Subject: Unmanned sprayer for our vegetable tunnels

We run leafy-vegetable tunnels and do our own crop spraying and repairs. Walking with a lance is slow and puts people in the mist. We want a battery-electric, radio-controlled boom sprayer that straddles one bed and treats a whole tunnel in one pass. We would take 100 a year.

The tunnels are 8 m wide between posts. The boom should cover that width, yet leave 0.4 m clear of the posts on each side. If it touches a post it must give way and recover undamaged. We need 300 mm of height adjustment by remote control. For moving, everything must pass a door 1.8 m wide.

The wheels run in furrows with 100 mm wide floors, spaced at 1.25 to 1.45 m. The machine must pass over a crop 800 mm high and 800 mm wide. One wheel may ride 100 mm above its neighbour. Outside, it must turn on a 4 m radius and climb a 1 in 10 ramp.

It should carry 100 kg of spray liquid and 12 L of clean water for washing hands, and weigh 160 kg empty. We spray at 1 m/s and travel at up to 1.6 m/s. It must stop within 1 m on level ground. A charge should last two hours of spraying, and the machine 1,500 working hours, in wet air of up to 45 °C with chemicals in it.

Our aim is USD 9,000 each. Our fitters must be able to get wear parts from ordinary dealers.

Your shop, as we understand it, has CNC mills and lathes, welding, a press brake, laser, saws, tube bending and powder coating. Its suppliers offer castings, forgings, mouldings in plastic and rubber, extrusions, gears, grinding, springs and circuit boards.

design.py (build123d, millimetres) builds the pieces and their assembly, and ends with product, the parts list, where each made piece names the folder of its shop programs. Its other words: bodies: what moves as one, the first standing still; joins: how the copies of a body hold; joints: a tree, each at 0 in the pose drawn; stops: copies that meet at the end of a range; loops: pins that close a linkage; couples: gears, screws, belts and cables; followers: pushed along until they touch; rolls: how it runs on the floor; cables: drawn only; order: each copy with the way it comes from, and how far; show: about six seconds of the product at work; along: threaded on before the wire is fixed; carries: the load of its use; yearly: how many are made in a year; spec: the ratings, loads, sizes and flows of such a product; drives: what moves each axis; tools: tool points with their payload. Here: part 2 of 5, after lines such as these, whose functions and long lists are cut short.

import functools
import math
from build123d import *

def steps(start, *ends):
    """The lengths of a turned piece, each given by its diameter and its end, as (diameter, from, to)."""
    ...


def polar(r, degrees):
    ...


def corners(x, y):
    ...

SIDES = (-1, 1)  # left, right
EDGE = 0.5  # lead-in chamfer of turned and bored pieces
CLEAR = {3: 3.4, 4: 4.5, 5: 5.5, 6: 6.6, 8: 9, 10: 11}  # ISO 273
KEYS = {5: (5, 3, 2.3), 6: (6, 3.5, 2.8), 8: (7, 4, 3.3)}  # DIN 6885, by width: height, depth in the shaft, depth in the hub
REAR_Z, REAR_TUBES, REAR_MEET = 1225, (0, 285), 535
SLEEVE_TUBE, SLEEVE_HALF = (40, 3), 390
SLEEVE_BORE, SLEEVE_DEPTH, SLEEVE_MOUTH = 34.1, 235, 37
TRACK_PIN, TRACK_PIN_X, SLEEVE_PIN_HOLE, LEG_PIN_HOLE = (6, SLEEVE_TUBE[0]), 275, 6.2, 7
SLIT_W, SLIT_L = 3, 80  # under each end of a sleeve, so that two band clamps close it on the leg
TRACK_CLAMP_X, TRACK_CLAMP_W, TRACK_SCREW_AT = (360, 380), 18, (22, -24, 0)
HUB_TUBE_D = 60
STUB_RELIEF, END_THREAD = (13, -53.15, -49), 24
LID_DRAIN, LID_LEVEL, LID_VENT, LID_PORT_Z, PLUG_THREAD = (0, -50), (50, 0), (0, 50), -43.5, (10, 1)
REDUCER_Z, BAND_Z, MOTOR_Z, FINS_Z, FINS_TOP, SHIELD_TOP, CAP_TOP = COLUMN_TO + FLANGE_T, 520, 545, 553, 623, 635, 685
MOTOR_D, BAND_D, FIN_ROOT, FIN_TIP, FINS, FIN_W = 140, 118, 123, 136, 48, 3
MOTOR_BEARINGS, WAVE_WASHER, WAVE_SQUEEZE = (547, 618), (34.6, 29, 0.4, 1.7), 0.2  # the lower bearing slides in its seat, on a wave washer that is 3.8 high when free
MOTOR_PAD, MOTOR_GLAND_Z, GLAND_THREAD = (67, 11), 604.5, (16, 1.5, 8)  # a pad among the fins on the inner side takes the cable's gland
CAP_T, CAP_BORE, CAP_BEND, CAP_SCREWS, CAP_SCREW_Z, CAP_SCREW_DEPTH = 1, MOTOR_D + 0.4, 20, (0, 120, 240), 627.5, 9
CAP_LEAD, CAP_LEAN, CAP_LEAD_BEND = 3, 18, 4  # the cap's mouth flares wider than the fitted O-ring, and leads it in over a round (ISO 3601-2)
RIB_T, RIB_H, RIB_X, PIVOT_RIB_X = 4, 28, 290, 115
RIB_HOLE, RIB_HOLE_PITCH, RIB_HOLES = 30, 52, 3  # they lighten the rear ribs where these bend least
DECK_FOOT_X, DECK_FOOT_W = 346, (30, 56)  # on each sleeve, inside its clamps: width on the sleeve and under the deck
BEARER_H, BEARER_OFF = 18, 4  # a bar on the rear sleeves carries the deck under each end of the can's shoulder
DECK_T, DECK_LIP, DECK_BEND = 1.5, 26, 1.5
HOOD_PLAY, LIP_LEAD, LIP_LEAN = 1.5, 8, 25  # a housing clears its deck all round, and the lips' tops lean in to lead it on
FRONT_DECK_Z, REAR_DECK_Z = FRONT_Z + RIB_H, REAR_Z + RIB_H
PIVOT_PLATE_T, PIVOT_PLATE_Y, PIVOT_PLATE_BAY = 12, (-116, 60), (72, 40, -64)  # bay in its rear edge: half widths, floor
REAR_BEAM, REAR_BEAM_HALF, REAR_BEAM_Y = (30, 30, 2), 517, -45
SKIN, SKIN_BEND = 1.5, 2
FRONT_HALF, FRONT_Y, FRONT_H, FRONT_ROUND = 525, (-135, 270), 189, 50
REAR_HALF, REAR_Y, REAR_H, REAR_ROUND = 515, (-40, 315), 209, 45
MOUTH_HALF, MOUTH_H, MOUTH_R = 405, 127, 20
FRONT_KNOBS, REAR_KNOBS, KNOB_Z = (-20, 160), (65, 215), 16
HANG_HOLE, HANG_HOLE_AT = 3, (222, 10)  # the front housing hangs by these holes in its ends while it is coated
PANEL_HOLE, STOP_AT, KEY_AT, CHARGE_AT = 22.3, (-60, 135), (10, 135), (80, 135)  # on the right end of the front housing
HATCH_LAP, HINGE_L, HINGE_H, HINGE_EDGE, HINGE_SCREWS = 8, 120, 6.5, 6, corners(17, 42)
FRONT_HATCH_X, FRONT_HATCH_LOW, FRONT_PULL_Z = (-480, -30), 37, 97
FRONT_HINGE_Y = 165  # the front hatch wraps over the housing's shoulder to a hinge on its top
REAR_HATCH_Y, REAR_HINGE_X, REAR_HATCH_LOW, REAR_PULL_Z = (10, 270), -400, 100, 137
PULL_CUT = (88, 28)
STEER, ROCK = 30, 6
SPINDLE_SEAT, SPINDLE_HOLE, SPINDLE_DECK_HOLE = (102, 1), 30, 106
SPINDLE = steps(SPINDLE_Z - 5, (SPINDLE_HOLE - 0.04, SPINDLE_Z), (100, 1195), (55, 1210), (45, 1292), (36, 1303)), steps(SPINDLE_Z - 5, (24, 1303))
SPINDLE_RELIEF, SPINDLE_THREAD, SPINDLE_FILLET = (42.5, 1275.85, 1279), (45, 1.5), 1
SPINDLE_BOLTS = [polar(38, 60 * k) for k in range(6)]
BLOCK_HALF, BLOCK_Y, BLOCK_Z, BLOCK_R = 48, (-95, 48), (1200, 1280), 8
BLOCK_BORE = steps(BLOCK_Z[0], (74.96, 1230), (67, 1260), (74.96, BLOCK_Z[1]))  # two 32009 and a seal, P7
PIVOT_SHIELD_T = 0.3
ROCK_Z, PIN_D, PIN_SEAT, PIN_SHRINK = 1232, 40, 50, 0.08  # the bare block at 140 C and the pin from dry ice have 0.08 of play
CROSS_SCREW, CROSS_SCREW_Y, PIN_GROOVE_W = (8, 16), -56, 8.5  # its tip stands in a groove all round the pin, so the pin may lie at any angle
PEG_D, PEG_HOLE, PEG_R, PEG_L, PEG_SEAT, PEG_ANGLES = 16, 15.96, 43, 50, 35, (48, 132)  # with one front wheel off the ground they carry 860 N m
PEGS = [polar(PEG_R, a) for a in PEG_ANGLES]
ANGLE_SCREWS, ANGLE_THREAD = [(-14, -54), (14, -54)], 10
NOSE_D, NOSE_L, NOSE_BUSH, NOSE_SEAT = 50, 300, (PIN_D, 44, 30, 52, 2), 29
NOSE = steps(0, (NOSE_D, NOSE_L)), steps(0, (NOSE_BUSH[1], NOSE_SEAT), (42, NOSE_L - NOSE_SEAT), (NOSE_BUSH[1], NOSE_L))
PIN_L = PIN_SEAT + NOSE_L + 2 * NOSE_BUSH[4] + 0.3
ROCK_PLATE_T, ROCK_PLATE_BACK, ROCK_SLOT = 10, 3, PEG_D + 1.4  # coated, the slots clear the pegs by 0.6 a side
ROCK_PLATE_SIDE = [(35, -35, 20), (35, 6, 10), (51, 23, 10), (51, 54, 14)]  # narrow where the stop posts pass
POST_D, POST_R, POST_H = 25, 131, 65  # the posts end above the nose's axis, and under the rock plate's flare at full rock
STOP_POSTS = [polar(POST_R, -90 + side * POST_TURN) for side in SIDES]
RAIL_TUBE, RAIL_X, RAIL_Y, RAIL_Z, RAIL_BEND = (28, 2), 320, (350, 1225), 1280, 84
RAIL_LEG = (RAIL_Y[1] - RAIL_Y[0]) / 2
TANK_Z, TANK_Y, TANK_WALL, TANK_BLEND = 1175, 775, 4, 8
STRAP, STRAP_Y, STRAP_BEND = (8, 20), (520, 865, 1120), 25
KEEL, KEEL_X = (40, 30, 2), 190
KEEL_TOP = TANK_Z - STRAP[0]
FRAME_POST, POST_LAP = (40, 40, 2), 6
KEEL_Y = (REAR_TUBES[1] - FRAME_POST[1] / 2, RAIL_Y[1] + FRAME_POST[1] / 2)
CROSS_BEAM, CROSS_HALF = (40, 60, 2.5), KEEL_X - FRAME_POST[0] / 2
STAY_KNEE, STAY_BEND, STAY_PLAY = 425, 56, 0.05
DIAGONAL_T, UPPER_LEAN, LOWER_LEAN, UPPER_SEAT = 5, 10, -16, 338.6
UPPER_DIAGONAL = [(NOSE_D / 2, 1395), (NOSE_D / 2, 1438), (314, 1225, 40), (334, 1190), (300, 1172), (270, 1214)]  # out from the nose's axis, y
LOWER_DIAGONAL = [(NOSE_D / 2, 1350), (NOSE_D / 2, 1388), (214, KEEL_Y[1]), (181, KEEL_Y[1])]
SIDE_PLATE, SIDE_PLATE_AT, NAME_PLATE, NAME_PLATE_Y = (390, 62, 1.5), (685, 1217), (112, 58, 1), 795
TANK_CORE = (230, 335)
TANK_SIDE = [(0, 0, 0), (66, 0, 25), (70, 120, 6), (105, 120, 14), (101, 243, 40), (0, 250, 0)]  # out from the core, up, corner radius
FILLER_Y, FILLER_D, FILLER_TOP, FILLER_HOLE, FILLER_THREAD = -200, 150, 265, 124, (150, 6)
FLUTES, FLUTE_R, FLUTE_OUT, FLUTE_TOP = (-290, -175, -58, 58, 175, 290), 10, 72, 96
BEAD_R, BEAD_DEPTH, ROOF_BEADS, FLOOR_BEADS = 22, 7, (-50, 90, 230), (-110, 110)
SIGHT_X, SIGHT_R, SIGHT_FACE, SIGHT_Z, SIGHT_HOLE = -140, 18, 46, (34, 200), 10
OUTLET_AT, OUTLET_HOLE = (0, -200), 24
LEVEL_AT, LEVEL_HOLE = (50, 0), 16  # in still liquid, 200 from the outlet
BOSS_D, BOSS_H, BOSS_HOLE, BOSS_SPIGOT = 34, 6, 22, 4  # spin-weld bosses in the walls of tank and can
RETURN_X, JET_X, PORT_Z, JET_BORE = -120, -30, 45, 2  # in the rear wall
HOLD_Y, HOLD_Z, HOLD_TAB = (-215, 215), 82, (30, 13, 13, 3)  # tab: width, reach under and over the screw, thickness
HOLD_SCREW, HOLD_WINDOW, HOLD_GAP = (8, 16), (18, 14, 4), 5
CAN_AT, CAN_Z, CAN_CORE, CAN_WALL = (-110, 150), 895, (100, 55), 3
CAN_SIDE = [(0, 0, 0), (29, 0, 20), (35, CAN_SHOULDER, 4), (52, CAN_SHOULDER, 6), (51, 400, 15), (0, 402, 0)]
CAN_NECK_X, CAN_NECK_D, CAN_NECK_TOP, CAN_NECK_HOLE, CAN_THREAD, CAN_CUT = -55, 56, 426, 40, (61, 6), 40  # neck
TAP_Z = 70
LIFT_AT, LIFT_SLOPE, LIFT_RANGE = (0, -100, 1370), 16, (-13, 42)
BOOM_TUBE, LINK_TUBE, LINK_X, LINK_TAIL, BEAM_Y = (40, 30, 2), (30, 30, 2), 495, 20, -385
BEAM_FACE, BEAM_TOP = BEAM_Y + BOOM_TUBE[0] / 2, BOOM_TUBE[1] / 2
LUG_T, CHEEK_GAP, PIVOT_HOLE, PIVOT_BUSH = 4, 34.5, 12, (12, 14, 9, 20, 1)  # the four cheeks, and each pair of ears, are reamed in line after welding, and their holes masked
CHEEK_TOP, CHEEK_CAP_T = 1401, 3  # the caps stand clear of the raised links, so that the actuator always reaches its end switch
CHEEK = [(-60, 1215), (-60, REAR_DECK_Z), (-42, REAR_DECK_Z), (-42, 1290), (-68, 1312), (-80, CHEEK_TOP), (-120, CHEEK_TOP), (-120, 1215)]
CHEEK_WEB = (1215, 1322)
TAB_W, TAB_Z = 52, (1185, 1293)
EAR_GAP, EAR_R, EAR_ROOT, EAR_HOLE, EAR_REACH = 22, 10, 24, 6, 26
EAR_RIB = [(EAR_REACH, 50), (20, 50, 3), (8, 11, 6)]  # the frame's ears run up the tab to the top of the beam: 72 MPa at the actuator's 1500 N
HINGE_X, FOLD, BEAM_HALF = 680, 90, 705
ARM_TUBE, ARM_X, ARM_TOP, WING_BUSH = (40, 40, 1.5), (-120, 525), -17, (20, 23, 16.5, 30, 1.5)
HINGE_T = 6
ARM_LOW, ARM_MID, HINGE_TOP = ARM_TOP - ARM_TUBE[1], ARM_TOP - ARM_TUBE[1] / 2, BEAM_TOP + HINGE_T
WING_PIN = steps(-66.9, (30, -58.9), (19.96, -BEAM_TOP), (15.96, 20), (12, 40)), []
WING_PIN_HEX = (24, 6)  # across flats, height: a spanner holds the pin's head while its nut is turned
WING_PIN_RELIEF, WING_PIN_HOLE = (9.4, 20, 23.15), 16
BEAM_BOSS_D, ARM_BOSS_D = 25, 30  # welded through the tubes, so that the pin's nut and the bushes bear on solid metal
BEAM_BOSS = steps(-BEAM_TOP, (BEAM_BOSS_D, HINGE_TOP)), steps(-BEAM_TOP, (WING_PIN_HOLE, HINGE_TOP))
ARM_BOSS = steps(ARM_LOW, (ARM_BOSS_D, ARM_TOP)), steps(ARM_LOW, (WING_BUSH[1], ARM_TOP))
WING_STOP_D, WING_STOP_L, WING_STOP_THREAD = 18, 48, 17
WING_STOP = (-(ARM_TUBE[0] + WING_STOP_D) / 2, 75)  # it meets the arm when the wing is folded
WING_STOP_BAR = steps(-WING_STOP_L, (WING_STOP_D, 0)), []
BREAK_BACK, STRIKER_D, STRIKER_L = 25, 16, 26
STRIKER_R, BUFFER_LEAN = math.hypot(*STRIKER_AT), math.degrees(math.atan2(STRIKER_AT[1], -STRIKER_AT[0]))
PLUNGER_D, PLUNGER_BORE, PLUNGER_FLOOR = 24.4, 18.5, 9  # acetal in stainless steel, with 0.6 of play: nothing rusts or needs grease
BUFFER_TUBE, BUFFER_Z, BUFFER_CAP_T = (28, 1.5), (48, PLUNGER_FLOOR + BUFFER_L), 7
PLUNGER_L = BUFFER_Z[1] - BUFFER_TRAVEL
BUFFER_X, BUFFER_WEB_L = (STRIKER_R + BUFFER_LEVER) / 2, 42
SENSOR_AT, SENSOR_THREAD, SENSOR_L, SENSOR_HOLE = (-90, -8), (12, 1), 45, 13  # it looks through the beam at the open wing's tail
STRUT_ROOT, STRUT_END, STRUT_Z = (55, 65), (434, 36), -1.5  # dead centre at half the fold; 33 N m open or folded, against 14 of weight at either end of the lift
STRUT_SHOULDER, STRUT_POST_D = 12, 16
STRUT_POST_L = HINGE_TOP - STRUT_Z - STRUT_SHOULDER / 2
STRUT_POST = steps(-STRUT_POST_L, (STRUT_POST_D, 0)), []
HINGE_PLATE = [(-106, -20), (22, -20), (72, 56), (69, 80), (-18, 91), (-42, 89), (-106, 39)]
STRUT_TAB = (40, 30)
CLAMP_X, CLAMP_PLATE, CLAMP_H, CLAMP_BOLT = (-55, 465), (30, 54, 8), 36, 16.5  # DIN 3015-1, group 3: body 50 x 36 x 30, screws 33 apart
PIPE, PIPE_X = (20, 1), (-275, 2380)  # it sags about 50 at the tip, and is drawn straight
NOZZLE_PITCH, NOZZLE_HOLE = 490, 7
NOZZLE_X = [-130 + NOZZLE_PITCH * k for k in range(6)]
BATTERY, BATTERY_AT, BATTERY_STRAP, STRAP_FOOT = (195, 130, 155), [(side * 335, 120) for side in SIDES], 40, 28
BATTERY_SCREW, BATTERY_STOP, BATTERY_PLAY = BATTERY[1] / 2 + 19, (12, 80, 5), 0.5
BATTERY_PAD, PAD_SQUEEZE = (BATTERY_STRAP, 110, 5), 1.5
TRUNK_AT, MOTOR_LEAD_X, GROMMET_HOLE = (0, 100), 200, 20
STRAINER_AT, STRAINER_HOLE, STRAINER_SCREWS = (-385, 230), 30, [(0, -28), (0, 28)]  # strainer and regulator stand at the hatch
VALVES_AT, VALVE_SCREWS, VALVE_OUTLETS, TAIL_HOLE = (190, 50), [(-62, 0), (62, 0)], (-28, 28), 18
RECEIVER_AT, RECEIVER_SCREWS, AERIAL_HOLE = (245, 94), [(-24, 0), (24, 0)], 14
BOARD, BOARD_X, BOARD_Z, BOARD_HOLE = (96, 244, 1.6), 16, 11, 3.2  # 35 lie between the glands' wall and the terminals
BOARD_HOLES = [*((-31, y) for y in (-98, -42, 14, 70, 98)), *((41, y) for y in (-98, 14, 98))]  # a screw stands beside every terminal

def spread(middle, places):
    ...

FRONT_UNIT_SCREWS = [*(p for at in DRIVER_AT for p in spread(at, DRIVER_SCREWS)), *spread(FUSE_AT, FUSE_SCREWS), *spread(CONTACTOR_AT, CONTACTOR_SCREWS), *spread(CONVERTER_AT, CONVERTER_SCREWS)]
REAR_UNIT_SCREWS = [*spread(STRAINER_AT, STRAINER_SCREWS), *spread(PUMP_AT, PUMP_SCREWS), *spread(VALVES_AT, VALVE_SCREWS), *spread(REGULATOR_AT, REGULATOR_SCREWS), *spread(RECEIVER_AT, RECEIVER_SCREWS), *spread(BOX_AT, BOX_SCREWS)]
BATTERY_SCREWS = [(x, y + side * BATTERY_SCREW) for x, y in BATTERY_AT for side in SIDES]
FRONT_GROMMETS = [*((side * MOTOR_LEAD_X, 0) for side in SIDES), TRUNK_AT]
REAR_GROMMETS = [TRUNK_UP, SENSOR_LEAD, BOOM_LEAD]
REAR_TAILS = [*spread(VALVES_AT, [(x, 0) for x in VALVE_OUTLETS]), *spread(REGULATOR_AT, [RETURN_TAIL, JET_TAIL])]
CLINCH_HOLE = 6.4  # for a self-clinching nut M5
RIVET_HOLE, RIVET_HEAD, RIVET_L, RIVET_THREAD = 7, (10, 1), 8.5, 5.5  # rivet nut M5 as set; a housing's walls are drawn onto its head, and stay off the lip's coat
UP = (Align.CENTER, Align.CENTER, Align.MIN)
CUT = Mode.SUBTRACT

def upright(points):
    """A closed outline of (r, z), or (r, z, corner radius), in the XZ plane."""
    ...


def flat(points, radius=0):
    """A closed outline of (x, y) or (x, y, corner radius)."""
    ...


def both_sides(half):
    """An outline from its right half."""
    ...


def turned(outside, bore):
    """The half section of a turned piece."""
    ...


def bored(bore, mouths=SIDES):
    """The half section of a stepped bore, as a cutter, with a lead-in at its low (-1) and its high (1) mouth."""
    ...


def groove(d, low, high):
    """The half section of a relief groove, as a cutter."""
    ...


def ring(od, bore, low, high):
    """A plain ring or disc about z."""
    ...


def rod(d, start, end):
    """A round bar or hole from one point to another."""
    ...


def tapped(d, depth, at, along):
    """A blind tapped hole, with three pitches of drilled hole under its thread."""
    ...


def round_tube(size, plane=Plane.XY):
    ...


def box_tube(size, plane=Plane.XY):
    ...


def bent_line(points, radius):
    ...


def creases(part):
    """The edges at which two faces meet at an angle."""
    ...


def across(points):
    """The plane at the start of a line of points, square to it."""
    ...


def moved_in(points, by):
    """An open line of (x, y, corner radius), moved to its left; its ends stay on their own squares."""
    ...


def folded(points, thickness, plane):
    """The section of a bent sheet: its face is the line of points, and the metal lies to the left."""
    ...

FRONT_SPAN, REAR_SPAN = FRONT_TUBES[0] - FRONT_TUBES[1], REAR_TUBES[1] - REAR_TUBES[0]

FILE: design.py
CAP_H = CAP_TOP - CAP_T - FINS_TOP  # z runs from under the cap's crown down to its flare
CAP_HOLES = [(CLEAR[4], (*polar(MOTOR_D / 2 + 3, a), CAP_TOP - CAP_T - CAP_SCREW_Z), (*polar(MOTOR_D / 2 - 3, a), CAP_TOP - CAP_T - CAP_SCREW_Z)) for a in CAP_SCREWS]


def make_motor_cap():
    r, (drop, flare) = CAP_BORE / 2, polar(CAP_LEAD, CAP_LEAN)
    with BuildPart() as cap:
        revolve(folded([(0, 0, 0), (r, 0, CAP_BEND), (r, CAP_H, CAP_LEAD_BEND), (r + flare, CAP_H + drop, 0)], -CAP_T, Plane.XZ), Axis.Z)
        add([rod(*hole) for hole in CAP_HOLES], mode=CUT)
    return cap.part


# ================================================================ Axle frames


SLEEVE_HOLES = [(SLEEVE_PIN_HOLE, (-SLEEVE_TUBE[0] / 2, 0, side * TRACK_PIN_X), (SLEEVE_TUBE[0] / 2, 0, side * TRACK_PIN_X)) for side in SIDES]


def make_sleeve():
    r, mouth, floor = SLEEVE_BORE / 2, SLEEVE_MOUTH / 2, SLEEVE_HALF - SLEEVE_DEPTH
    bore = [(0, floor - 0.6 * r), (r, floor), (r, SLEEVE_HALF + r - mouth), (mouth, SLEEVE_HALF), (0, SLEEVE_HALF)]
    with BuildPart() as sleeve:
        extrude(round_tube(SLEEVE_TUBE), SLEEVE_HALF, both=True)
        for side in SIDES:
            revolve(upright([(x, side * z) for x, z in bore]), Axis.Z, mode=CUT)
        add([rod(*hole) for hole in SLEEVE_HOLES], mode=CUT)
        with BuildSketch(Plane.XZ):
            with Locations((0, -SLEEVE_HALF), (0, SLEEVE_HALF)):
                SlotOverall(2 * SLIT_L, SLIT_W, rotation=90)
        extrude(amount=SLEEVE_TUBE[0], mode=CUT)
    return sleeve.part


def make_deck_foot():
    with BuildPart() as saddle:
        with BuildSketch():
            add(flat(both_sides([(DECK_FOOT_W[0] / 2, RIB_H / 2), (DECK_FOOT_W[1] / 2, RIB_H - RIB_T), (DECK_FOOT_W[1] / 2, RIB_H)])))
            Circle(SLEEVE_TUBE[0] / 2, mode=CUT)
        extrude(amount=RIB_T)
    return saddle.part


def axle_rib(span, tail):
    """A plate that spaces two sleeves, and carries the deck on its upper edge."""
    with BuildPart() as rib:
        with BuildSketch():
            add(flat([(-tail, -RIB_H, 12), (span + RIB_H, -RIB_H, 12), (span + RIB_H, RIB_H, 2), (-tail, RIB_H, 2)]))
            with Locations((0, 0), (span, 0)):
                Circle(SLEEVE_TUBE[0] / 2 + 0.1, mode=CUT)
        extrude(amount=RIB_T)
    return rib.part


def make_front_rib():
    return axle_rib(FRONT_SPAN, RIB_H)


def make_rear_rib():
    with BuildPart() as rib:
        add(axle_rib(REAR_SPAN, -REAR_BEAM_Y - REAR_BEAM[0] / 2))
        with Locations(*[(RIB_HOLE_PITCH * (k + 1), 0) for k in range(RIB_HOLES)]):
            Hole(RIB_HOLE / 2)
    return rib.part


def make_deck_bearer():
    rear, front = REAR_BEAM_Y + REAR_BEAM[0] / 2, deck_ends(REAR_Y)[1]
    with BuildPart() as bearer:
        with BuildSketch():
            with Locations((rear, RIB_H)):
                Rectangle(front - rear, BEARER_H, align=(Align.MIN, Align.MAX))
            with Locations(*[(y, 0) for y in REAR_TUBES]):
                Circle(SLEEVE_TUBE[0] / 2, mode=CUT)
        extrude(amount=RIB_T)
    return bearer.part


def make_pivot_plate():
    (rear, front), (mouth, half, floor), seat = PIVOT_PLATE_Y, PIVOT_PLATE_BAY, PIVOT_PLATE_T - SPINDLE_SEAT[1]
    with BuildPart() as plate:
        with BuildSketch():
            add(flat(both_sides([(half, floor, 20), (mouth, rear, 5), (PIVOT_RIB_X, rear, 3), (PIVOT_RIB_X, front, 3)])))
            with Locations(*SPINDLE_BOLTS):
                Circle(CLEAR[8] / 2, mode=CUT)
            with Locations(*STOP_POSTS):
                Circle(POST_D / 2 + 0.1, mode=CUT)
        extrude(amount=PIVOT_PLATE_T)
        add(ring(SPINDLE_SEAT[0], 0, seat, PIVOT_PLATE_T), mode=CUT)
        revolve(bored(steps(0, (SPINDLE_HOLE, seat)), [1]), Axis.Z, mode=CUT)
    return plate.part


def make_stop_post():
    with BuildPart() as post:
        Cylinder(POST_D / 2, POST_H, align=UP)
    return post.part


def deck_line(half):
    lip, (rise, lean) = half - SKIN - HOOD_PLAY, polar(LIP_LEAD, LIP_LEAN)
    return both_sides([(lean - lip, DECK_LIP + rise, 0), (-lip, DECK_LIP, DECK_BEND + DECK_T), (-lip, 0, DECK_BEND + DECK_T)])


def deck_ends(span):
    return span[0] + SKIN + HOOD_PLAY, span[1] - SKIN - HOOD_PLAY


FRONT_DECK_HOLES = [(SPINDLE_DECK_HOLE, [(0, 0)]), (POST_D + 12, STOP_POSTS), (CLEAR[5], FRONT_UNIT_SCREWS), (CLINCH_HOLE, BATTERY_SCREWS), (GROMMET_HOLE, FRONT_GROMMETS)]
REAR_DECK_HOLES = [(CLEAR[5], REAR_UNIT_SCREWS), (GROMMET_HOLE, REAR_GROMMETS), (STRAINER_HOLE, [STRAINER_AT]), (AERIAL_HOLE, [RECEIVER_AT]), (TAIL_HOLE, REAR_TAILS)]


def deck(half, span, holes, knobs):
    """A tray with a lip at each end, on which the housing is screwed."""
    rear, front = deck_ends(span)
    with BuildPart() as tray:
        extrude(folded(deck_line(half), DECK_T, Plane.XZ.offset(-front)), front - rear, dir=(0, -1, 0))
        for d, places in holes:
            with Locations(*places):
                Cylinder(d / 2, 2 * DECK_T, mode=CUT)
        add([rod(RIVET_HOLE, (-half, y, KNOB_Z), (half, y, KNOB_Z)) for y in knobs], mode=CUT)
    return tray.part


def make_front_deck():
    return deck(FRONT_HALF, FRONT_Y, FRONT_DECK_HOLES, FRONT_KNOBS)


def can_opening():
    with BuildSketch() as opening:
        with Locations(CAN_AT):
            RectangleRounded(2 * (CAN_CORE[0] + CAN_CUT), 2 * (CAN_CORE[1] + CAN_CUT), CAN_CUT)
    return opening.sketch


def make_rear_deck():
    with BuildPart() as tray:
        add(deck(REAR_HALF, REAR_Y, REAR_DECK_HOLES, REAR_KNOBS))
        extrude(can_opening(), DECK_T, mode=CUT)
    return tray.part


def battery_strap_line():
    inside, foot, top = BATTERY[1] / 2 + BATTERY_PLAY, BATTERY[1] / 2 + STRAP_FOOT, BATTERY[2] + BATTERY_PAD[2] - PAD_SQUEEZE
    return [(-foot, 0, 0), (-inside, 0, DECK_BEND + DECK_T), (-inside, top, DECK_BEND), (inside, top, DECK_BEND), (inside, 0, DECK_BEND + DECK_T), (foot, 0, 0)]


def make_battery_strap():
    with BuildPart() as strap:
        extrude(folded(battery_strap_line(), DECK_T, Plane.XZ), BATTERY_STRAP / 2, both=True)
        with Locations((-BATTERY_SCREW, 0), (BATTERY_SCREW, 0)):
            Cylinder(CLEAR[5] / 2, 2 * DECK_T, mode=CUT)
    return strap.part


def make_battery_stop():
    with BuildPart() as stop:
        with BuildSketch():
            RectangleRounded(*BATTERY_STOP[:2], 3)
        extrude(amount=BATTERY_STOP[2])
    return stop.part


# ================================================================ Steering pivot and rocking joint


def make_spindle():
    _, flange, _, journal, _ = SPINDLE[0]
    with BuildPart() as spindle:
        revolve(turned(*SPINDLE), Axis.Z)
        fillet(spindle.edges().filter_by(GeomType.CIRCLE).sort_by_distance((journal[0] / 2, 0, journal[1]))[0], SPINDLE_FILLET)
        revolve(groove(*SPINDLE_RELIEF), Axis.Z, mode=CUT)
        add([rod(8, (x, y, flange[1]), (x, y, flange[2])) for x, y in SPINDLE_BOLTS], mode=CUT)
    return spindle.part


def block_outline():
    return [(-BLOCK_HALF, BLOCK_Y[0], BLOCK_R), (BLOCK_HALF, BLOCK_Y[0], BLOCK_R), (BLOCK_HALF, BLOCK_Y[1], 3 * BLOCK_R), (-BLOCK_HALF, BLOCK_Y[1], 3 * BLOCK_R)]


def make_pivot_block():
    low, high = BLOCK_Z
    with BuildPart() as block:
        extrude(Plane.XY.offset(low) * flat(block_outline()), high - low)
        revolve(bored(BLOCK_BORE), Axis.Z, mode=CUT)
        seat = Plane((0, BLOCK_Y[0], ROCK_Z), z_dir=(0, 1, 0))
        add(rod(PIN_D, seat.origin, seat.offset(PIN_SEAT).origin), mode=CUT)
        add(Solid.make_cone(PIN_D / 2 + EDGE, PIN_D / 2, EDGE, seat), mode=CUT)
        add([rod(PEG_HOLE, (x, BLOCK_Y[0], ROCK_Z + z), (x, BLOCK_Y[0] + PEG_SEAT, ROCK_Z + z)) for x, z in PEGS], mode=CUT)
        add(rod(CROSS_SCREW[0], (0, CROSS_SCREW_Y, low), (0, CROSS_SCREW_Y, ROCK_Z)), mode=CUT)
        add([tapped(4, ANGLE_THREAD, (x, y, high), (0, 0, -1)) for x, y in ANGLE_SCREWS], mode=CUT)
    return block.part


PIN_CROSS = BLOCK_Y[0] + PIN_SEAT - CROSS_SCREW_Y
PIN_GROOVE = (2 * (ROCK_Z - BLOCK_Z[0] - CROSS_SCREW[1]), PIN_CROSS - PIN_GROOVE_W / 2, PIN_CROSS + PIN_GROOVE_W / 2)
ROCKING_PIN = steps(0, (PIN_D + PIN_SHRINK, PIN_SEAT), (PIN_D - 0.04, PIN_L)), []
PIN_WAIST = [(PIN_D / 2, 90), (14, PIN_L - 50), (PIN_D / 2, PIN_L - 33)]  # between its journals it tapers as the bending moment falls


def make_rocking_pin():
    with BuildPart() as pin:
        revolve(turned(*ROCKING_PIN), Axis.Z)
        revolve(upright(PIN_WAIST), Axis.Z, mode=CUT)
        revolve(groove(*PIN_GROOVE), Axis.Z, mode=CUT)
        add(tapped(10, END_THREAD, (0, 0, PIN_L), (0, 0, -1)), mode=CUT)
    return pin.part


def make_nose():
    with BuildPart() as nose:
        revolve(turned(*NOSE), Axis.Z)
    return nose.part


def make_rock_plate():
    swing = ROCK - math.degrees((ROCK_SLOT - PEG_D) / 2 / PEG_R)
    with BuildPart() as plate:
        with BuildSketch():
            add(flat(both_sides(ROCK_PLATE_SIDE)))
            Circle(NOSE_D / 2 + 0.1, mode=CUT)
            for a in PEG_ANGLES:
                SlotArc(Edge.make_circle(PEG_R, start_angle=a - swing, end_angle=a + swing), ROCK_SLOT, mode=CUT)
        extrude(amount=ROCK_PLATE_T)
    return plate.part


# ================================================================ Frame

RAIL_LINE = [(-RAIL_X, -RAIL_LEG, 0), (-RAIL_X, 0, 0), (RAIL_X, 0, 0), (RAIL_X, -RAIL_LEG, 0)]


def make_rail():
    with BuildPart() as rail:  # half of the ring that carries the tank's shoulder
        sweep(round_tube(RAIL_TUBE, across(RAIL_LINE)), bent_line(RAIL_LINE, RAIL_BEND))
    return rail.part


STRAP_RISE = RAIL_Z - RAIL_TUBE[0] / 2 - TANK_Z + STRAP[0] / 2
STRAP_LINE = [(-RAIL_X, 0, STRAP_RISE), (-RAIL_X, 0, 0), (RAIL_X, 0, 0), (RAIL_X, 0, STRAP_RISE)]


def make_cradle_strap():
    with BuildPart() as strap:
        with BuildSketch(Plane(STRAP_LINE[0])):
            Rectangle(*STRAP)
        sweep(path=bent_line(STRAP_LINE, STRAP_BEND))
    return strap.part


def make_keel():
    with BuildPart() as keel:
        extrude(box_tube(KEEL), KEEL_Y[1] - KEEL_Y[0])
    return keel.part


FRONT_POST = (RAIL_Z - KEEL_TOP, RAIL_TUBE[0])
REAR_POST = (REAR_Z - KEEL_TOP, SLEEVE_TUBE[0])


def post_length(rise, d):
    return rise - d / 2 + POST_LAP


def post_notch(rise, d):
    return d, (-24, 0, rise), (24, 0, rise)


def frame_post(size):
    with BuildPart() as post:
        extrude(box_tube(FRAME_POST), post_length(*size))
        add(rod(*post_notch(*size)), mode=CUT)
    return post.part


def make_front_post():
    return frame_post(FRONT_POST)


def make_rear_post():
    return frame_post(REAR_POST)


CROSS_HOLE = (NOSE_D, (-24, 0, 0), (24, 0, 0))


def make_cross_beam():
    with BuildPart() as beam:
        extrude(box_tube(CROSS_BEAM), CROSS_HALF, both=True)
        add(rod(*CROSS_HOLE), mode=CUT)
    return beam.part


def make_upper_diagonal():
    with BuildPart() as diagonal:
        with BuildSketch():
            add(flat(UPPER_DIAGONAL))
            with Locations((0, RAIL_Y[1] + RAIL_TUBE[0] / 2)):  # its seat on the rail's bend
                RectangleRounded(2 * UPPER_SEAT, RAIL_LEG, RAIL_BEND + RAIL_TUBE[0] / 2, align=(Align.CENTER, Align.MAX), mode=CUT)
        extrude(amount=DIAGONAL_T)
    return diagonal.part


def make_lower_diagonal():
    with BuildPart() as diagonal:
        extrude(flat(LOWER_DIAGONAL), DIAGONAL_T)
    return diagonal.part


STAY_RISE = RAIL_Z - REAR_Z
STAY_LINE = [(0, REAR_TUBES[1] + 15, 0), (0, STAY_KNEE, 0), (0, STAY_KNEE + STAY_RISE - 6, STAY_RISE - 6)]
STAY_NOTCHES = [(SLEEVE_TUBE[0], (-18, REAR_TUBES[1], 0), (18, REAR_TUBES[1], 0)), (RAIL_TUBE[0], (0, STAY_KNEE, STAY_RISE - STAY_PLAY), (0, STAY_KNEE + STAY_RISE + 20, STAY_RISE - STAY_PLAY))]
STAY_TUBE = (25, 2.5)


def make_stay():
    with BuildPart() as stay:
        sweep(round_tube(STAY_TUBE, across(STAY_LINE)), bent_line(STAY_LINE, STAY_BEND))
        add([rod(*notch) for notch in STAY_NOTCHES], mode=CUT)
    return stay.part


def make_side_plate():
    with BuildPart() as plate:
        with BuildSketch():
            RectangleRounded(*SIDE_PLATE[:2], 6)
        extrude(amount=SIDE_PLATE[2])
    return plate.part


def make_name_plate():
    with BuildPart() as plate:
        with BuildSketch():
            RectangleRounded(*NAME_PLATE[:2], 3)
        extrude(amount=NAME_PLATE[2])
    return plate.part


def make_rear_beam():
    with BuildPart() as beam:
        extrude(box_tube(REAR_BEAM), REAR_BEAM_HALF, both=True)
    return beam.part


def make_boom_cheek():
    with BuildPart() as cheek:
        with BuildSketch():
            add(flat([(y - LIFT_AT[1], z - LIFT_AT[2], 0 if z in (REAR_DECK_Z, CHEEK_TOP) else 5) for y, z in CHEEK]))
            Circle(PIVOT_HOLE / 2, mode=CUT)
        extrude(amount=LUG_T)
    return cheek.part


def make_cheek_web():
    with BuildPart() as web:
        Box(CHEEK_GAP, CHEEK_WEB[1] - CHEEK_WEB[0], LUG_T, align=UP)
    return web.part


def make_cheek_cap():
    with BuildPart() as cap:
        with BuildSketch():
            RectangleRounded(CHEEK_GAP + 2 * LUG_T + 6, CHEEK[-3][0] - CHEEK[-2][0] + 4, 3)
        extrude(amount=CHEEK_CAP_T)
    return cap.part


def make_actuator_tab():
    with BuildPart() as tab:
        with BuildSketch():
            RectangleRounded(TAB_W, TAB_Z[1] - TAB_Z[0], 5)
        extrude(amount=LUG_T)
    return tab.part


def actuator_ear(top):
    with BuildPart() as ear:
        with BuildSketch():
            add(flat([(EAR_REACH, -EAR_ROOT / 2), *top, (-EAR_R, EAR_R, EAR_R - 1), (-EAR_R, -EAR_R, EAR_R - 1)]))
            Circle(EAR_HOLE / 2, mode=CUT)
        extrude(amount=LUG_T)
    return ear.part


def make_frame_ear():
    return actuator_ear(EAR_RIB)


def make_boom_ear():
    return actuator_ear([(EAR_REACH, EAR_ROOT / 2)])

# ================================================================ Tank and can


def tub(core, side, wall):
    """A rounded box: the side's line runs round a rectangular core. With a wall, the room inside."""
    line = moved_in(side, wall) if wall else side
    line = [(0, line[0][1], 0), *line[1:-1], (0, line[-1][1], 0)]
    section = upright(line)
    with BuildPart() as body:
        with Locations((0, 0, line[0][1])):
            Box(2 * core[0], 2 * core[1], line[-1][1] - line[0][1], align=UP)
        for k, (x, y) in enumerate(corners(*core)):
            start = Pos(x, y) * Rot(0, 0, 90 * k) * section
            revolve(start, Axis((x, y, 0), (0, 0, 1)), 90)
            extrude(start, 2 * core[(k + 1) % 2], dir=Vector(0, -1).rotate(Axis.Z, 90 * k))
    return body.part


def neck(d, base, top, corner, wall):
    """A filler neck, closed as it is moulded, with a fillet to the roof."""
    line = [(d / 2 + 14, base, 0), (d / 2, base, 5), (d / 2, top, corner), (0, top, 0)]
    line = moved_in(line, wall) if wall else line
    with BuildPart() as part:
        revolve(upright([(0, base - 20), (line[0][0], base - 20), *line]), Axis.Z)
    return part.part


def capsule(r, start, end):
    """A round-ended bar: the steel that forms a flute or a bead."""
    length = math.dist(start, end)
    with BuildPart() as bar:
        with BuildSketch(Plane.XZ):
            with Locations((0, length / 2)):
                SlotCenterToCenter(length, 2 * r, rotation=90)
            split(bisect_by=Plane.YZ)
        revolve(axis=Axis.Z)
    return across([start, end]) * bar.part


TANK_H, TANK_PARTING = TANK_SIDE[-1][1], TANK_SIDE[3][1] + TANK_SIDE[3][2]


@functools.cache
def tank_body(wall=0):
    x, y = TANK_CORE
    with BuildPart() as tank:
        add(tub(TANK_CORE, TANK_SIDE, wall))
        with BuildSketch(Plane.XY.offset(-10)):  # the groove in which the sight tube lies
            with Locations((SIGHT_X, y + SIGHT_FACE + 40)):
                RectangleRounded(2 * (SIGHT_R + wall), 80 + 2 * wall, 8 + wall)
        extrude(amount=TANK_H + 20, mode=CUT)
        add([capsule(FLUTE_R + wall, (side * (x + FLUTE_OUT), v, -20), (side * (x + FLUTE_OUT + 2), v, FLUTE_TOP)) for side in SIDES for v in FLUTES], mode=CUT)
        fillet(creases(tank.part), TANK_BLEND - wall)
        add(Pos(0, FILLER_Y) * neck(FILLER_D, TANK_H, FILLER_TOP, 9, wall))
        add([capsule(BEAD_R + wall, (40 - x, v, TANK_H + BEAD_R - BEAD_DEPTH), (x - 40, v, TANK_H + BEAD_R - BEAD_DEPTH)) for v in ROOF_BEADS], mode=CUT)
        add([capsule(BEAD_R + wall, (u, 40 - y, BEAD_DEPTH - BEAD_R), (u, y - 40, BEAD_DEPTH - BEAD_R)) for u in FLOOR_BEADS], mode=CUT)
    return tank.part


def on_wall(core, side, turn, along, z):
    """A plane on the leaning lower wall of a tub, with its z outward and its y upward; turn 0 is the right wall, 90 the front."""
    (low, _, _), (high, top, _) = side[1:3]
    lean = (high - low) / top
    wall = Plane((core[turn // 90 % 2] + low + lean * z, along, z), x_dir=(0, 1, 0), z_dir=(1, 0, -lean))
    return Rot(0, 0, turn) * Location(wall)


def boss_hole(place):
    return BOSS_HOLE, (place * Pos(0, 0, 2)).position, (place * Pos(0, 0, -10)).position


SIGHT_Y = TANK_CORE[1] + SIGHT_FACE
PORTS = [on_wall(TANK_CORE, TANK_SIDE, 270, x, PORT_Z) for x in (RETURN_X, JET_X)]
HOLDS = [on_wall(TANK_CORE, TANK_SIDE, 90 - 90 * side, side * y, HOLD_Z) for side in SIDES for y in HOLD_Y]
TANK_HOLES = [
    *((d, (*at, -2), (*at, 12)) for d, at in ((OUTLET_HOLE, OUTLET_AT), (LEVEL_HOLE, LEVEL_AT))),
    *((SIGHT_HOLE, (SIGHT_X, SIGHT_Y + 2, z), (SIGHT_X, SIGHT_Y - 12, z)) for z in SIGHT_Z),
    *(boss_hole(place) for place in PORTS + HOLDS),
]


def make_tank_tab():
    width, under, over, thickness = HOLD_TAB
    with BuildPart() as tab:
        with BuildSketch():
            add(flat(both_sides([(width / 2, -under, 6), (width / 2, over, 0)])))
            RectangleRounded(*HOLD_WINDOW, mode=CUT)
        extrude(amount=thickness)
    return tab.part


def make_tank():
    with BuildPart() as tank:
        add(tank_body())
        add(tank_body(TANK_WALL), mode=CUT)
        add(rod(FILLER_HOLE, (0, FILLER_Y, FILLER_TOP - 10), (0, FILLER_Y, FILLER_TOP)), mode=CUT)
        add([rod(*hole) for hole in TANK_HOLES], mode=CUT)
    return tank.part


@functools.cache
def can_body(wall=0):
    with BuildPart() as can:
        add(tub(CAN_CORE, CAN_SIDE, wall))
        add(Pos(CAN_NECK_X, 0) * neck(CAN_NECK_D, CAN_SIDE[-1][1], CAN_NECK_TOP, 6.5, wall))
    return can.part


TAP_PORT = on_wall(CAN_CORE, CAN_SIDE, 90, 0, TAP_Z)
CAN_HOLES = [(CAN_NECK_HOLE, (CAN_NECK_X, 0, CAN_NECK_TOP + 1), (CAN_NECK_X, 0, CAN_NECK_TOP - 8)), boss_hole(TAP_PORT)]


def make_water_can():
    with BuildPart() as can:
        add(can_body())
        add(can_body(CAN_WALL), mode=CUT)
        add([rod(*hole) for hole in CAN_HOLES], mode=CUT)
    return can.part


# ================================================================ Housings: z runs up from the deck's underside

FRONT_LINE = [(FRONT_Y[1], 0, 0), (FRONT_Y[1], FRONT_H, FRONT_ROUND), (FRONT_Y[0], FRONT_H, SKIN_BEND + SKIN), (FRONT_Y[0], 0, 0)]
FRONT_HATCH_LINE = [(FRONT_Y[1] + SKIN, FRONT_HATCH_LOW, 0), (FRONT_Y[1] + SKIN, FRONT_H + SKIN, FRONT_ROUND - 1), (FRONT_HINGE_Y + HINGE_EDGE, FRONT_H + SKIN, 0)]
FRONT_HATCH_MID = sum(FRONT_HATCH_X) / 2
FRONT_DOOR = (FRONT_HATCH_X[0] + HATCH_LAP, FRONT_HATCH_X[1] - HATCH_LAP, FRONT_HINGE_Y + HINGE_EDGE + 3, FRONT_HATCH_LOW + HATCH_LAP)
FRONT_HINGE_HOLES = [(FRONT_HATCH_MID + along, FRONT_HINGE_Y - off) for off, along in HINGE_SCREWS]


def window(x0, x1, y0, y1, radius):
    return flat([(x0, y0), (x1, y0), (x1, y1), (x0, y1)], radius)


def make_front_hood():
    left, right, edge, sill = FRONT_DOOR
    rear = Plane.XZ.offset(-FRONT_Y[0])
    with BuildPart() as hood:
        extrude(folded(FRONT_LINE, SKIN, Plane.YZ), FRONT_HALF - SKIN, both=True)
        extrude(rear * window(-MOUTH_HALF, MOUTH_HALF, -2 * MOUTH_R, MOUTH_H, MOUTH_R), 2 * SKIN, both=True, mode=CUT)
        with Locations((left, edge, sill)):
            Box(right - left, FRONT_Y[1], FRONT_H, align=Align.MIN, mode=CUT)
        add([rod(CLEAR[4], (x, y, FRONT_H - 3), (x, y, FRONT_H)) for x, y in FRONT_HINGE_HOLES if y < FRONT_HINGE_Y], mode=CUT)
    return hood.part


def front_hood_end(holes):
    with BuildPart() as end:
        with BuildSketch():
            add(flat(FRONT_LINE))
            with Locations(*[(y, KNOB_Z) for y in FRONT_KNOBS]):
                Circle(CLEAR[5] / 2, mode=CUT)
            with Locations(HANG_HOLE_AT):
                Circle(HANG_HOLE / 2, mode=CUT)
            for at in holes:
                with Locations(at):
                    Circle(PANEL_HOLE / 2, mode=CUT)
        extrude(amount=SKIN)
    return end.part


def make_front_hood_left_end():
    return front_hood_end([])


def make_front_hood_right_end():
    return front_hood_end([STOP_AT, KEY_AT, CHARGE_AT])


def make_front_hatch():
    with BuildPart() as hatch:
        extrude(folded(FRONT_HATCH_LINE, SKIN, Plane.YZ.offset(FRONT_HATCH_X[0])), FRONT_HATCH_X[1] - FRONT_HATCH_X[0], dir=(1, 0, 0))
        with BuildSketch(Plane.XZ.offset(-FRONT_Y[1])):
            with Locations((FRONT_HATCH_MID, FRONT_PULL_Z)):
                RectangleRounded(*PULL_CUT, 2)
        extrude(amount=2 * SKIN, both=True, mode=CUT)
        add([rod(CLEAR[4], (x, y, FRONT_H), (x, y, FRONT_H + 3)) for x, y in FRONT_HINGE_HOLES if y > FRONT_HINGE_Y], mode=CUT)
    return hatch.part


REAR_LINE = [(REAR_HALF, 0, 0), (REAR_HALF, REAR_H, REAR_ROUND), (-REAR_HALF, REAR_H, REAR_ROUND), (-REAR_HALF, 0, 0)]
REAR_HATCH_LINE = [(REAR_HINGE_X - HINGE_EDGE, REAR_H + SKIN, 0), (-REAR_HALF - SKIN, REAR_H + SKIN, REAR_ROUND - 1), (-REAR_HALF - SKIN, REAR_HATCH_LOW, 0)]
REAR_HATCH_MID = sum(REAR_HATCH_Y) / 2
REAR_DOOR = (REAR_HINGE_X - HINGE_EDGE - 3, REAR_HATCH_Y[0] + HATCH_LAP, REAR_HATCH_Y[1] - HATCH_LAP, REAR_HATCH_LOW + HATCH_LAP)
REAR_HINGE_HOLES = spread((REAR_HINGE_X, REAR_HATCH_MID), HINGE_SCREWS)


def make_rear_hood():
    edge, rear, front, sill = REAR_DOOR
    with BuildPart() as hood:
        extrude(folded(REAR_LINE, SKIN, Plane.XZ.offset(SKIN - REAR_Y[1])), REAR_Y[1] - REAR_Y[0] - 2 * SKIN, dir=(0, -1, 0))
        with Locations((edge, rear, sill)):
            Box(REAR_HALF, front - rear, REAR_H, align=(Align.MAX, Align.MIN, Align.MIN), mode=CUT)
        add([rod(CLEAR[5], (-REAR_HALF, y, KNOB_Z), (REAR_HALF, y, KNOB_Z)) for y in REAR_KNOBS], mode=CUT)
        add([rod(CLEAR[4], (x, y, REAR_H - 3), (x, y, REAR_H)) for x, y in REAR_HINGE_HOLES if x > REAR_HINGE_X], mode=CUT)
    return hood.part


def make_rear_hood_side():
    with BuildPart() as side:
        extrude(flat(REAR_LINE), SKIN)
    return side.part


def make_rear_hatch():
    with BuildPart() as hatch:
        extrude(folded(REAR_HATCH_LINE, SKIN, Plane.XZ.offset(-REAR_HATCH_Y[1])), REAR_HATCH_Y[1] - REAR_HATCH_Y[0], dir=(0, -1, 0))
        with BuildSketch(Plane.YZ.offset(-REAR_HALF)):
            with Locations((REAR_HATCH_MID, REAR_PULL_Z)):
                RectangleRounded(*PULL_CUT, 2)
        extrude(amount=2 * SKIN, both=True, mode=CUT)
        add([rod(CLEAR[4], (x, y, REAR_H), (x, y, REAR_H + 3)) for x, y in REAR_HINGE_HOLES if x < REAR_HINGE_X], mode=CUT)
    return hatch.part


# ================================================================ Boom

LINK_HOLE = (PIVOT_BUSH[1], (-18, 0, 0), (18, 0, 0))


def make_boom_link():
    with BuildPart() as link:
        extrude(box_tube(LINK_TUBE, Plane.XY.offset(-LINK_TAIL)), LINK_TAIL - BEAM_FACE)
        add(rod(*LINK_HOLE), mode=CUT)
    return link.part


BEAM_HOLES = [(d, (y, 18, side * (HINGE_X + x)), (y, -18, side * (HINGE_X + x))) for side in SIDES for d, (x, y) in ((BEAM_BOSS_D, (0, 0)), (SENSOR_HOLE, SENSOR_AT))]


def make_boom_beam():
    with BuildPart() as beam:
        extrude(box_tube(BOOM_TUBE), BEAM_HALF, both=True)
        add([rod(*hole) for hole in BEAM_HOLES], mode=CUT)
    return beam.part


def make_beam_boss():
    with BuildPart() as boss:
        revolve(turned(*BEAM_BOSS), Axis.Z)
    return boss.part


def make_hinge_plate():
    with BuildPart() as plate:
        with BuildSketch():
            add(flat(HINGE_PLATE, 8))
            Circle(BEAM_BOSS_D / 2 + 0.1, mode=CUT)
            with Locations(WING_STOP):
                Circle(CLEAR[8] / 2, mode=CUT)
            with Locations(SENSOR_AT):
                Circle(SENSOR_THREAD[0] / 2, mode=CUT)  # M12 x 1
            with Locations(STRUT_ROOT):
                Circle(STRUT_POST_D / 2 + 0.1, mode=CUT)
        extrude(amount=HINGE_T)
    return plate.part


def make_strut_post():
    with BuildPart() as post:
        revolve(turned(*STRUT_POST), Axis.Z)
        add(ring(6, 0, -STRUT_POST_L, 0), mode=CUT)  # M6
    return post.part


def make_wing_stop():
    with BuildPart() as stop:
        revolve(turned(*WING_STOP_BAR), Axis.Z)
        add(tapped(8, WING_STOP_THREAD, (0, 0, 0), (0, 0, -1)), mode=CUT)
    return stop.part


def make_wing_pin():
    (head, low, _), (flats, high) = WING_PIN[0][0], WING_PIN_HEX
    with BuildPart() as pin:
        revolve(turned(*WING_PIN), Axis.Z)
        revolve(groove(*WING_PIN_RELIEF), Axis.Z, mode=CUT)
        with BuildSketch(Plane.XY.offset(low)):
            Circle(head)
            RegularPolygon(flats / 2, 6, major_radius=False, mode=CUT)
        extrude(amount=high, mode=CUT)
    return pin.part


ARM_HOLE = (ARM_BOSS_D, (0, 23, 0), (0, -23, 0))


def make_wing_arm():
    with BuildPart() as arm:
        extrude(box_tube(ARM_TUBE, Plane.XY.offset(ARM_X[0])), ARM_X[1] - ARM_X[0])
        add(rod(*ARM_HOLE), mode=CUT)
    return arm.part


def make_arm_boss():
    with BuildPart() as boss:
        revolve(turned(*ARM_BOSS), Axis.Z)
    return boss.part


def make_striker():
    with BuildPart() as striker:
        Cylinder(STRIKER_D / 2, STRIKER_L)
    return striker.part


def make_buffer_web():
    """x runs along the buffer, y up from its axis; one edge of its root meets the beam."""
    along, aside = polar(1, BUFFER_LEAN)
    root = (BOOM_TUBE[0] / 2 - (BUFFER_X - LUG_T / 2) * aside) / along - STRIKER_D / 2
    top, under, seat, mouth = BEAM_TOP - ARM_MID, -BEAM_TOP - ARM_MID, BUFFER_TUBE[0] / 2, BUFFER_Z[0]
    with BuildPart() as web:
        extrude(flat([(root, under), (mouth, under, 5), (mouth, seat), (mouth + BUFFER_WEB_L, seat), (mouth + BUFFER_WEB_L, seat + LUG_T), (mouth, top, 10), (root, top)]), LUG_T)
    return web.part


def make_buffer_sleeve():
    with BuildPart() as sleeve:
        extrude(round_tube(BUFFER_TUBE, Plane.XY.offset(BUFFER_Z[0])), BUFFER_Z[1] - BUFFER_Z[0])
    return sleeve.part


def make_buffer_cap():
    with BuildPart() as cap:
        Cylinder(BUFFER_TUBE[0] / 2, BUFFER_CAP_T, align=UP)
        Hole(3)  # M6
    return cap.part


PLUNGER = steps(0, (PLUNGER_D, PLUNGER_L)), []


def make_plunger():
    with BuildPart() as plunger:  # it lies over the gas spring, and keeps side loads and spray off it
        revolve(turned(*PLUNGER), Axis.Z)
        add([ring(PLUNGER_BORE, 0, PLUNGER_FLOOR, PLUNGER_L), ring(6, 0, 0, PLUNGER_FLOOR)], mode=CUT)  # M6
    return plunger.part


def make_strut_tab():
    half, reach, root = STRUT_TAB[0] / 2, STRUT_TAB[1] / 2, ARM_TUBE[0] / 2 - STRUT_END[1]
    with BuildPart() as tab:
        with BuildSketch():
            add(flat([(-half, root), (half, root), (reach, reach, 9), (-reach, reach, 9)]))
            Circle(STRUT_POST_D / 2 + 0.1, mode=CUT)
        extrude(amount=HINGE_T)
    return tab.part


def make_clamp_plate():
    with BuildPart() as plate:
        with BuildSketch():
            RectangleRounded(*CLAMP_PLATE[:2], 3)
            with Locations((0, -CLAMP_BOLT), (0, CLAMP_BOLT)):
                Circle(3, mode=CUT)  # M6
        extrude(amount=CLAMP_PLATE[2])
    return plate.part


PIPE_HOLES = [(NOZZLE_HOLE, (x, 0, -PIPE[0] / 2 - 1), (x, 0, -4)) for x in NOZZLE_X]


def make_spray_pipe():
    with BuildPart() as pipe:
        extrude(round_tube(PIPE, Plane.YZ.offset(PIPE_X[0])), PIPE_X[1] - PIPE_X[0])
        add([rod(*hole) for hole in PIPE_HOLES], mode=CUT)
    return pipe.part


def make_controller_board():
    with BuildPart() as board:
        with BuildSketch():
            Rectangle(*BOARD[:2])
            with Locations(*BOARD_HOLES):
                Circle(BOARD_HOLE / 2, mode=CUT)
        extrude(amount=BOARD[2])
    return board.part


# ================================================================ Standard parts

HEX = {5: (8, 3.5), 6: (10, 4), 10: (16, 6.4), 12: (18, 7.5), 16: (24, 10)}  # across flats, head
SOCKET = {3: (5.5, 2.5), 4: (7, 3), 5: (8.5, 4), 6: (10, 5), 8: (13, 6)}  # ISO 4762: head, key
BUTTON = {4: (7.6, 2.2, 2.5), 5: (9.5, 2.75, 3)}  # ISO 7380: head, its height, key
NYLOC = {5: (4.7, 6.2), 10: (8.4, 11.4), 12: (10.8, 14.4), 16: (14.8, 19.6)}  # ISO 7040: hexagon, whole
WASHER = {5: (5.3, 10, 1), 6: (6.4, 12, 1.6), 8: (8.4, 16, 1.6), 10: (10.5, 20, 2), 12: (13, 24, 2.5)}  # ISO 7089
SHOULDER = {6: (10, 4.5, 3, 5, 9.5), 8: (13, 5.5, 4, 6, 11), 12: (18, 8, 6, 10, 16)}  # ISO 7379: head, its height, key, thread, its length
B6205, B6204, B6202, B32004 = (25, 52, 15), (20, 47, 14), (15, 35, 11), (20, 42, 15)
LOCK_WASHER, KNOB_THREAD = (16.6, 10.7, 0, 2.5), 12


def hexagon(flats, low, high):
    with BuildPart() as prism:
        with BuildSketch(Plane.XY.offset(low)):
            RegularPolygon(flats / 2, 6, major_radius=False)
        extrude(amount=high - low)
    return prism.part


def slab(x, y, low, high, radius=3, at=(0, 0)):
    """A block with rounded upright edges."""
    with BuildPart() as block:
        with BuildSketch(Plane.XY.offset(low)):
            with Locations(at):
                RectangleRounded(x, y, radius)
        extrude(amount=high - low)
    return block.part


def socket_screw(d, length):
    head, key = SOCKET[d]
    with BuildPart() as screw:
        add([ring(head, 0, 0, d), ring(d, 0, -length, 0)])
        add(hexagon(key, 0.45 * d, d), mode=CUT)
    return screw.part


def button_screw(d, length):
    head, high, key = BUTTON[d]
    with BuildPart() as screw:
        revolve(upright([(0, -length), (d / 2, -length), (d / 2, 0), (head / 2, 0), (head / 2, 0.15 * high), (0.45 * head, 0.4 * high), (0.21 * head, high), (0, high)]), Axis.Z)
        add(hexagon(key, 0.4 * high, high), mode=CUT)
    return screw.part


def hexagon_bolt(d, length):
    with BuildPart() as bolt:
        add([hexagon(HEX[d][0], 0, HEX[d][1]), ring(d, 0, -length, 0)])
    return bolt.part


def nut(d, high, whole=None):
    with BuildPart() as part:
        add(hexagon(HEX[d][0], 0, high))
        if whole:
            add(ring(0.9 * HEX[d][0], 0, high, whole))
        add(ring(d, 0, 0, whole or high), mode=CUT)
    return part.part


def lock_nut(d):
    return nut(d, *NYLOC[d])


def washer(d):
    bore, outside, thickness = WASHER[d]
    return ring(outside, bore, 0, thickness)


def shoulder_screw(d, length):
    head, high, key, thread, tail = SHOULDER[d]
    with BuildPart() as screw:
        add([ring(head, 0, 0, high), ring(d - 0.03, 0, -length, 0), ring(thread, 0, -length - tail, -length)])
        add(hexagon(key, high / 2, high), mode=CUT)
    return screw.part


def make_knurled_screw():
    with BuildPart() as screw:
        add([ring(20, 0, 0, 4), ring(5, 0, -KNOB_THREAD, 0)])
        fillet(screw.edges().group_by(Axis.Z)[-1], 1.5)
    return screw.part


def make_rivet_nut():
    with BuildPart() as part:  # without the collar that folds behind the sheet
        add([ring(RIVET_HEAD[0], 5, 0, RIVET_HEAD[1]), ring(RIVET_HOLE, 5, -RIVET_L, 0)])
        fillet(part.edges().group_by(Axis.Z)[-1].sort_by(SortBy.RADIUS)[-1], 0.6)
    return part.part


def make_clinch_nut():
    with BuildPart() as part:
        add([ring(8.7, 5, 0, 2), ring(CLINCH_HOLE, 5, -0.9, 0)])
    return part.part


def set_screw(d, length):
    with BuildPart() as screw:
        add(ring(d, 0, -length, 0))
        add(hexagon(d / 2, -0.39 * length, 0), mode=CUT)
    return screw.part


def parallel_key(size):
    with BuildPart() as key:
        with BuildSketch():
            SlotOverall(size[1], size[0])
        extrude(amount=KEYS[size[0]][0])
    return key.part


def bearing_ring(size, outer):
    bore, outside, width = size
    split_d = bore + 0.32 * (outside - bore)
    with BuildPart() as part:
        add(ring(outside, split_d + 0.4, 0, width) if outer else ring(split_d, bore, 0, width))
        chamfer(part.edges().filter_by(GeomType.CIRCLE).group_by(SortBy.RADIUS)[-1 if outer else 0], 0.3)
    return part.part


def make_pivot_cup():
    with BuildPart() as cup:
        revolve(upright([(31.6, 0), (36.5, 0), (37.5, 1), (37.5, 15.5), (35.2, 15.5)]), Axis.Z)
    return cup.part


def make_pivot_cone():
    with BuildPart() as cone:  # with its rollers and cage
        revolve(upright([(22.5, 0), (26.5, 0), (26.5, 2), (32, 2), (35.15, 15.5), (34.4, 17), (30, 17), (30, 20), (23.7, 20), (22.5, 18.8)]), Axis.Z)
    return cone.part


def make_pivot_shield():
    with BuildPart() as shield:  # clamped on the upper cone; its lip runs on the cup
        revolve(folded([(22.6, 0, 0), (33, 0, 1), (36.2, -3, 1), (36.2, -4.5, 0)], PIVOT_SHIELD_T, Plane.XZ), Axis.Z)
    return shield.part


def make_pinion_cup():
    with BuildPart() as cup:
        revolve(upright([(17.3, 0), (20.4, 0), (21, 0.6), (21, 12), (19.8, 12)]), Axis.Z)
    return cup.part


def make_pinion_cone():
    with BuildPart() as cone:  # with its rollers and cage
        revolve(upright([(10, 0), (13, 0), (13, 1.5), (17.57, 1.5), (19.34, 10), (18.5, 13), (14.5, 13), (14.5, 15), (10.6, 15), (10, 14.4)]), Axis.Z)
    return cone.part


def shaft_seal(bore, outside, width):
    r, rim = bore / 2, outside / 2
    with BuildPart() as seal:
        revolve(upright([(r, 0), (rim, 0), (rim, width), (rim - 2, width), (rim - 2, 2), (r + 3, 2), (r + 3, width - 1), (r, width - 1), (r, width - 2), (r + 1, 1.5), (r, 1)]), Axis.Z)
    return seal.part


def flanged_bush(size):
    bore, outside, length, flange, thickness = size
    with BuildPart() as bush:
        add([ring(flange, bore + 0.08, 0, thickness), ring(outside, bore + 0.08, thickness - length, 0)])
    return bush.part


def make_circlip():
    with BuildPart() as clip:
        add(ring(25, 19, 0, 1.2))
        add(slab(3.6, 14, 0, 1.2, 0.1, (0, -12)), mode=CUT)
    return clip.part


def make_spindle_nut():
    with BuildPart() as part:
        add(ring(65, SPINDLE_THREAD[0], 0, 10))
        chamfer(part.edges().filter_by(GeomType.CIRCLE).group_by(SortBy.RADIUS)[-1].sort_by(Axis.Z)[0], 3)
        with PolarLocations(32.5, 4):
            Box(5, 6, 22, mode=CUT)
    return part.part


def make_wave_washer():
    outside, bore, thickness, high = WAVE_WASHER
    wave = lambda d: Edge.make_spline([(*polar(d / 2, a), (high - thickness + 2 * WAVE_SQUEEZE) / 2 * (1 + math.cos(math.radians(3 * a))) - WAVE_SQUEEZE) for a in range(0, 360, 10)], periodic=True)
    with BuildPart() as part:
        extrude(Face.make_surface_from_curves(wave(bore), wave(outside)), thickness, dir=(0, 0, 1))
    return part.part


def o_ring(bore, cord):
    with BuildPart() as part:
        Torus((bore + cord) / 2, cord / 2)
    return part.part


def make_cable_gland():
    with BuildPart() as gland:
        add([ring(GLAND_THREAD[0], 0, -GLAND_THREAD[2], 6), hexagon(19, 0, 4), hexagon(19, 6, 16)])
        revolve(upright([(0, 16), (9, 16), (9, 22, 3), (0, 22)]), Axis.Z)
        add(ring(10, 0, -GLAND_THREAD[2], 22), mode=CUT)
    return gland.part


def make_track_clamp():
    """z is the tube's axis; the screw lies under it, across the slit, through two trunnions."""
    half, (seat, drop, _) = TRACK_CLAMP_W / 2, TRACK_SCREW_AT
    with BuildPart() as clamp:
        add([ring(SLEEVE_TUBE[0] + 2, 0, -half, half), *(rod(12, (side * 10, drop, -half), (side * 10, drop, half)) for side in SIDES), rod(9, (12, drop, 0), TRACK_SCREW_AT)])
        add([ring(SLEEVE_TUBE[0], 0, -half, half), slab(6, 20, -half, half, 1, (0, drop))], mode=CUT)
        add([rod(6, (-seat, drop, 0), (0, drop, 0)), rod(CLEAR[6], (0, drop, 0), TRACK_SCREW_AT)], mode=CUT)
    return clamp.part


def make_track_pin():
    d, grip = TRACK_PIN
    with BuildPart() as pin:  # its sprung ball and its ring are drawn in one with it
        revolve(turned(steps(-grip - 7, (d, 0), (10, 2), (d, 10)), []), Axis.Z)
        with Locations((d / 2 - 0.7, 0, -grip - 1.25)):
            Sphere(1.25)
        with Locations(Plane.XZ.shift_origin((0, 0, 19))):
            Torus(11.75, 0.75)
    return pin.part


def make_grease_nipple():
    with BuildPart() as nipple:
        revolve(upright([(0, -5.5), (2.4, -5.5), (3, -4.9), (3, 3), (2.45, 4.4), (2.45, 5.8), (3.25, 6.8), (3.25, 7.9), (1.6, 10.5), (0, 10.5)]), Axis.Z)
        add(Rot(0, 0, 30) * hexagon(7, 0, 3))
        add([ring(2.5, 0, -5.5, 3), ring(2, 0, 10, 10.5)], mode=CUT)
        with Locations((0, 0, 9.6)):
            Sphere(0.9)  # the ball that closes it
    return nipple.part


def make_gearcase_plug():
    with BuildPart() as plug:  # its thread tapers 1:16, and is drawn straight
        add(ring(PLUG_THREAD[0], 0, -8, 0))
        add(hexagon(5, -4, 0), mode=CUT)
    return plug.part


def make_gearcase_vent():
    with BuildPart() as vent:
        add([ring(PLUG_THREAD[0], 0, -7, 0), hexagon(11, 0, 7), ring(9, 0, 7, 10)])
        fillet(vent.edges().group_by(Axis.Z)[-1], 1.5)
        add(ring(5, 0, -7, 7), mode=CUT)
    return vent.part


def make_dust_cap():
    with BuildPart() as cap:
        add([ring(HUB_TUBE_D, 0, -3, 0), ring(B6205[1] + 0.4, B6205[1] - 4, 0, 10)])
        fillet(cap.edges().group_by(Axis.Z)[0], 2)
    return cap.part


def grommet(hole, bore, panel):
    with BuildPart() as part:
        add([ring(hole + 5, bore, 0, 2), ring(hole, bore, -panel, 0), ring(hole + 2, bore, -panel - 2, -panel)])
    return part.part


def make_cable_bush():
    with BuildPart() as part:
        add([ring(SPINDLE_HOLE + 4, 16, 0, 2), ring(SPINDLE[1][0][0] + 0.4, 16, -25, 0)])
    return part.part


def tube_plug(size, depth=11):
    w, h, wall = size
    with BuildPart() as plug:
        add([slab(w, h, 0, 3, 1.5 * wall), slab(w - 2 * wall, h - 2 * wall, -depth, 0, wall)])
        add(slab(w - 4 * wall, h - 4 * wall, -depth, 0, 1), mode=CUT)
    return plug.part
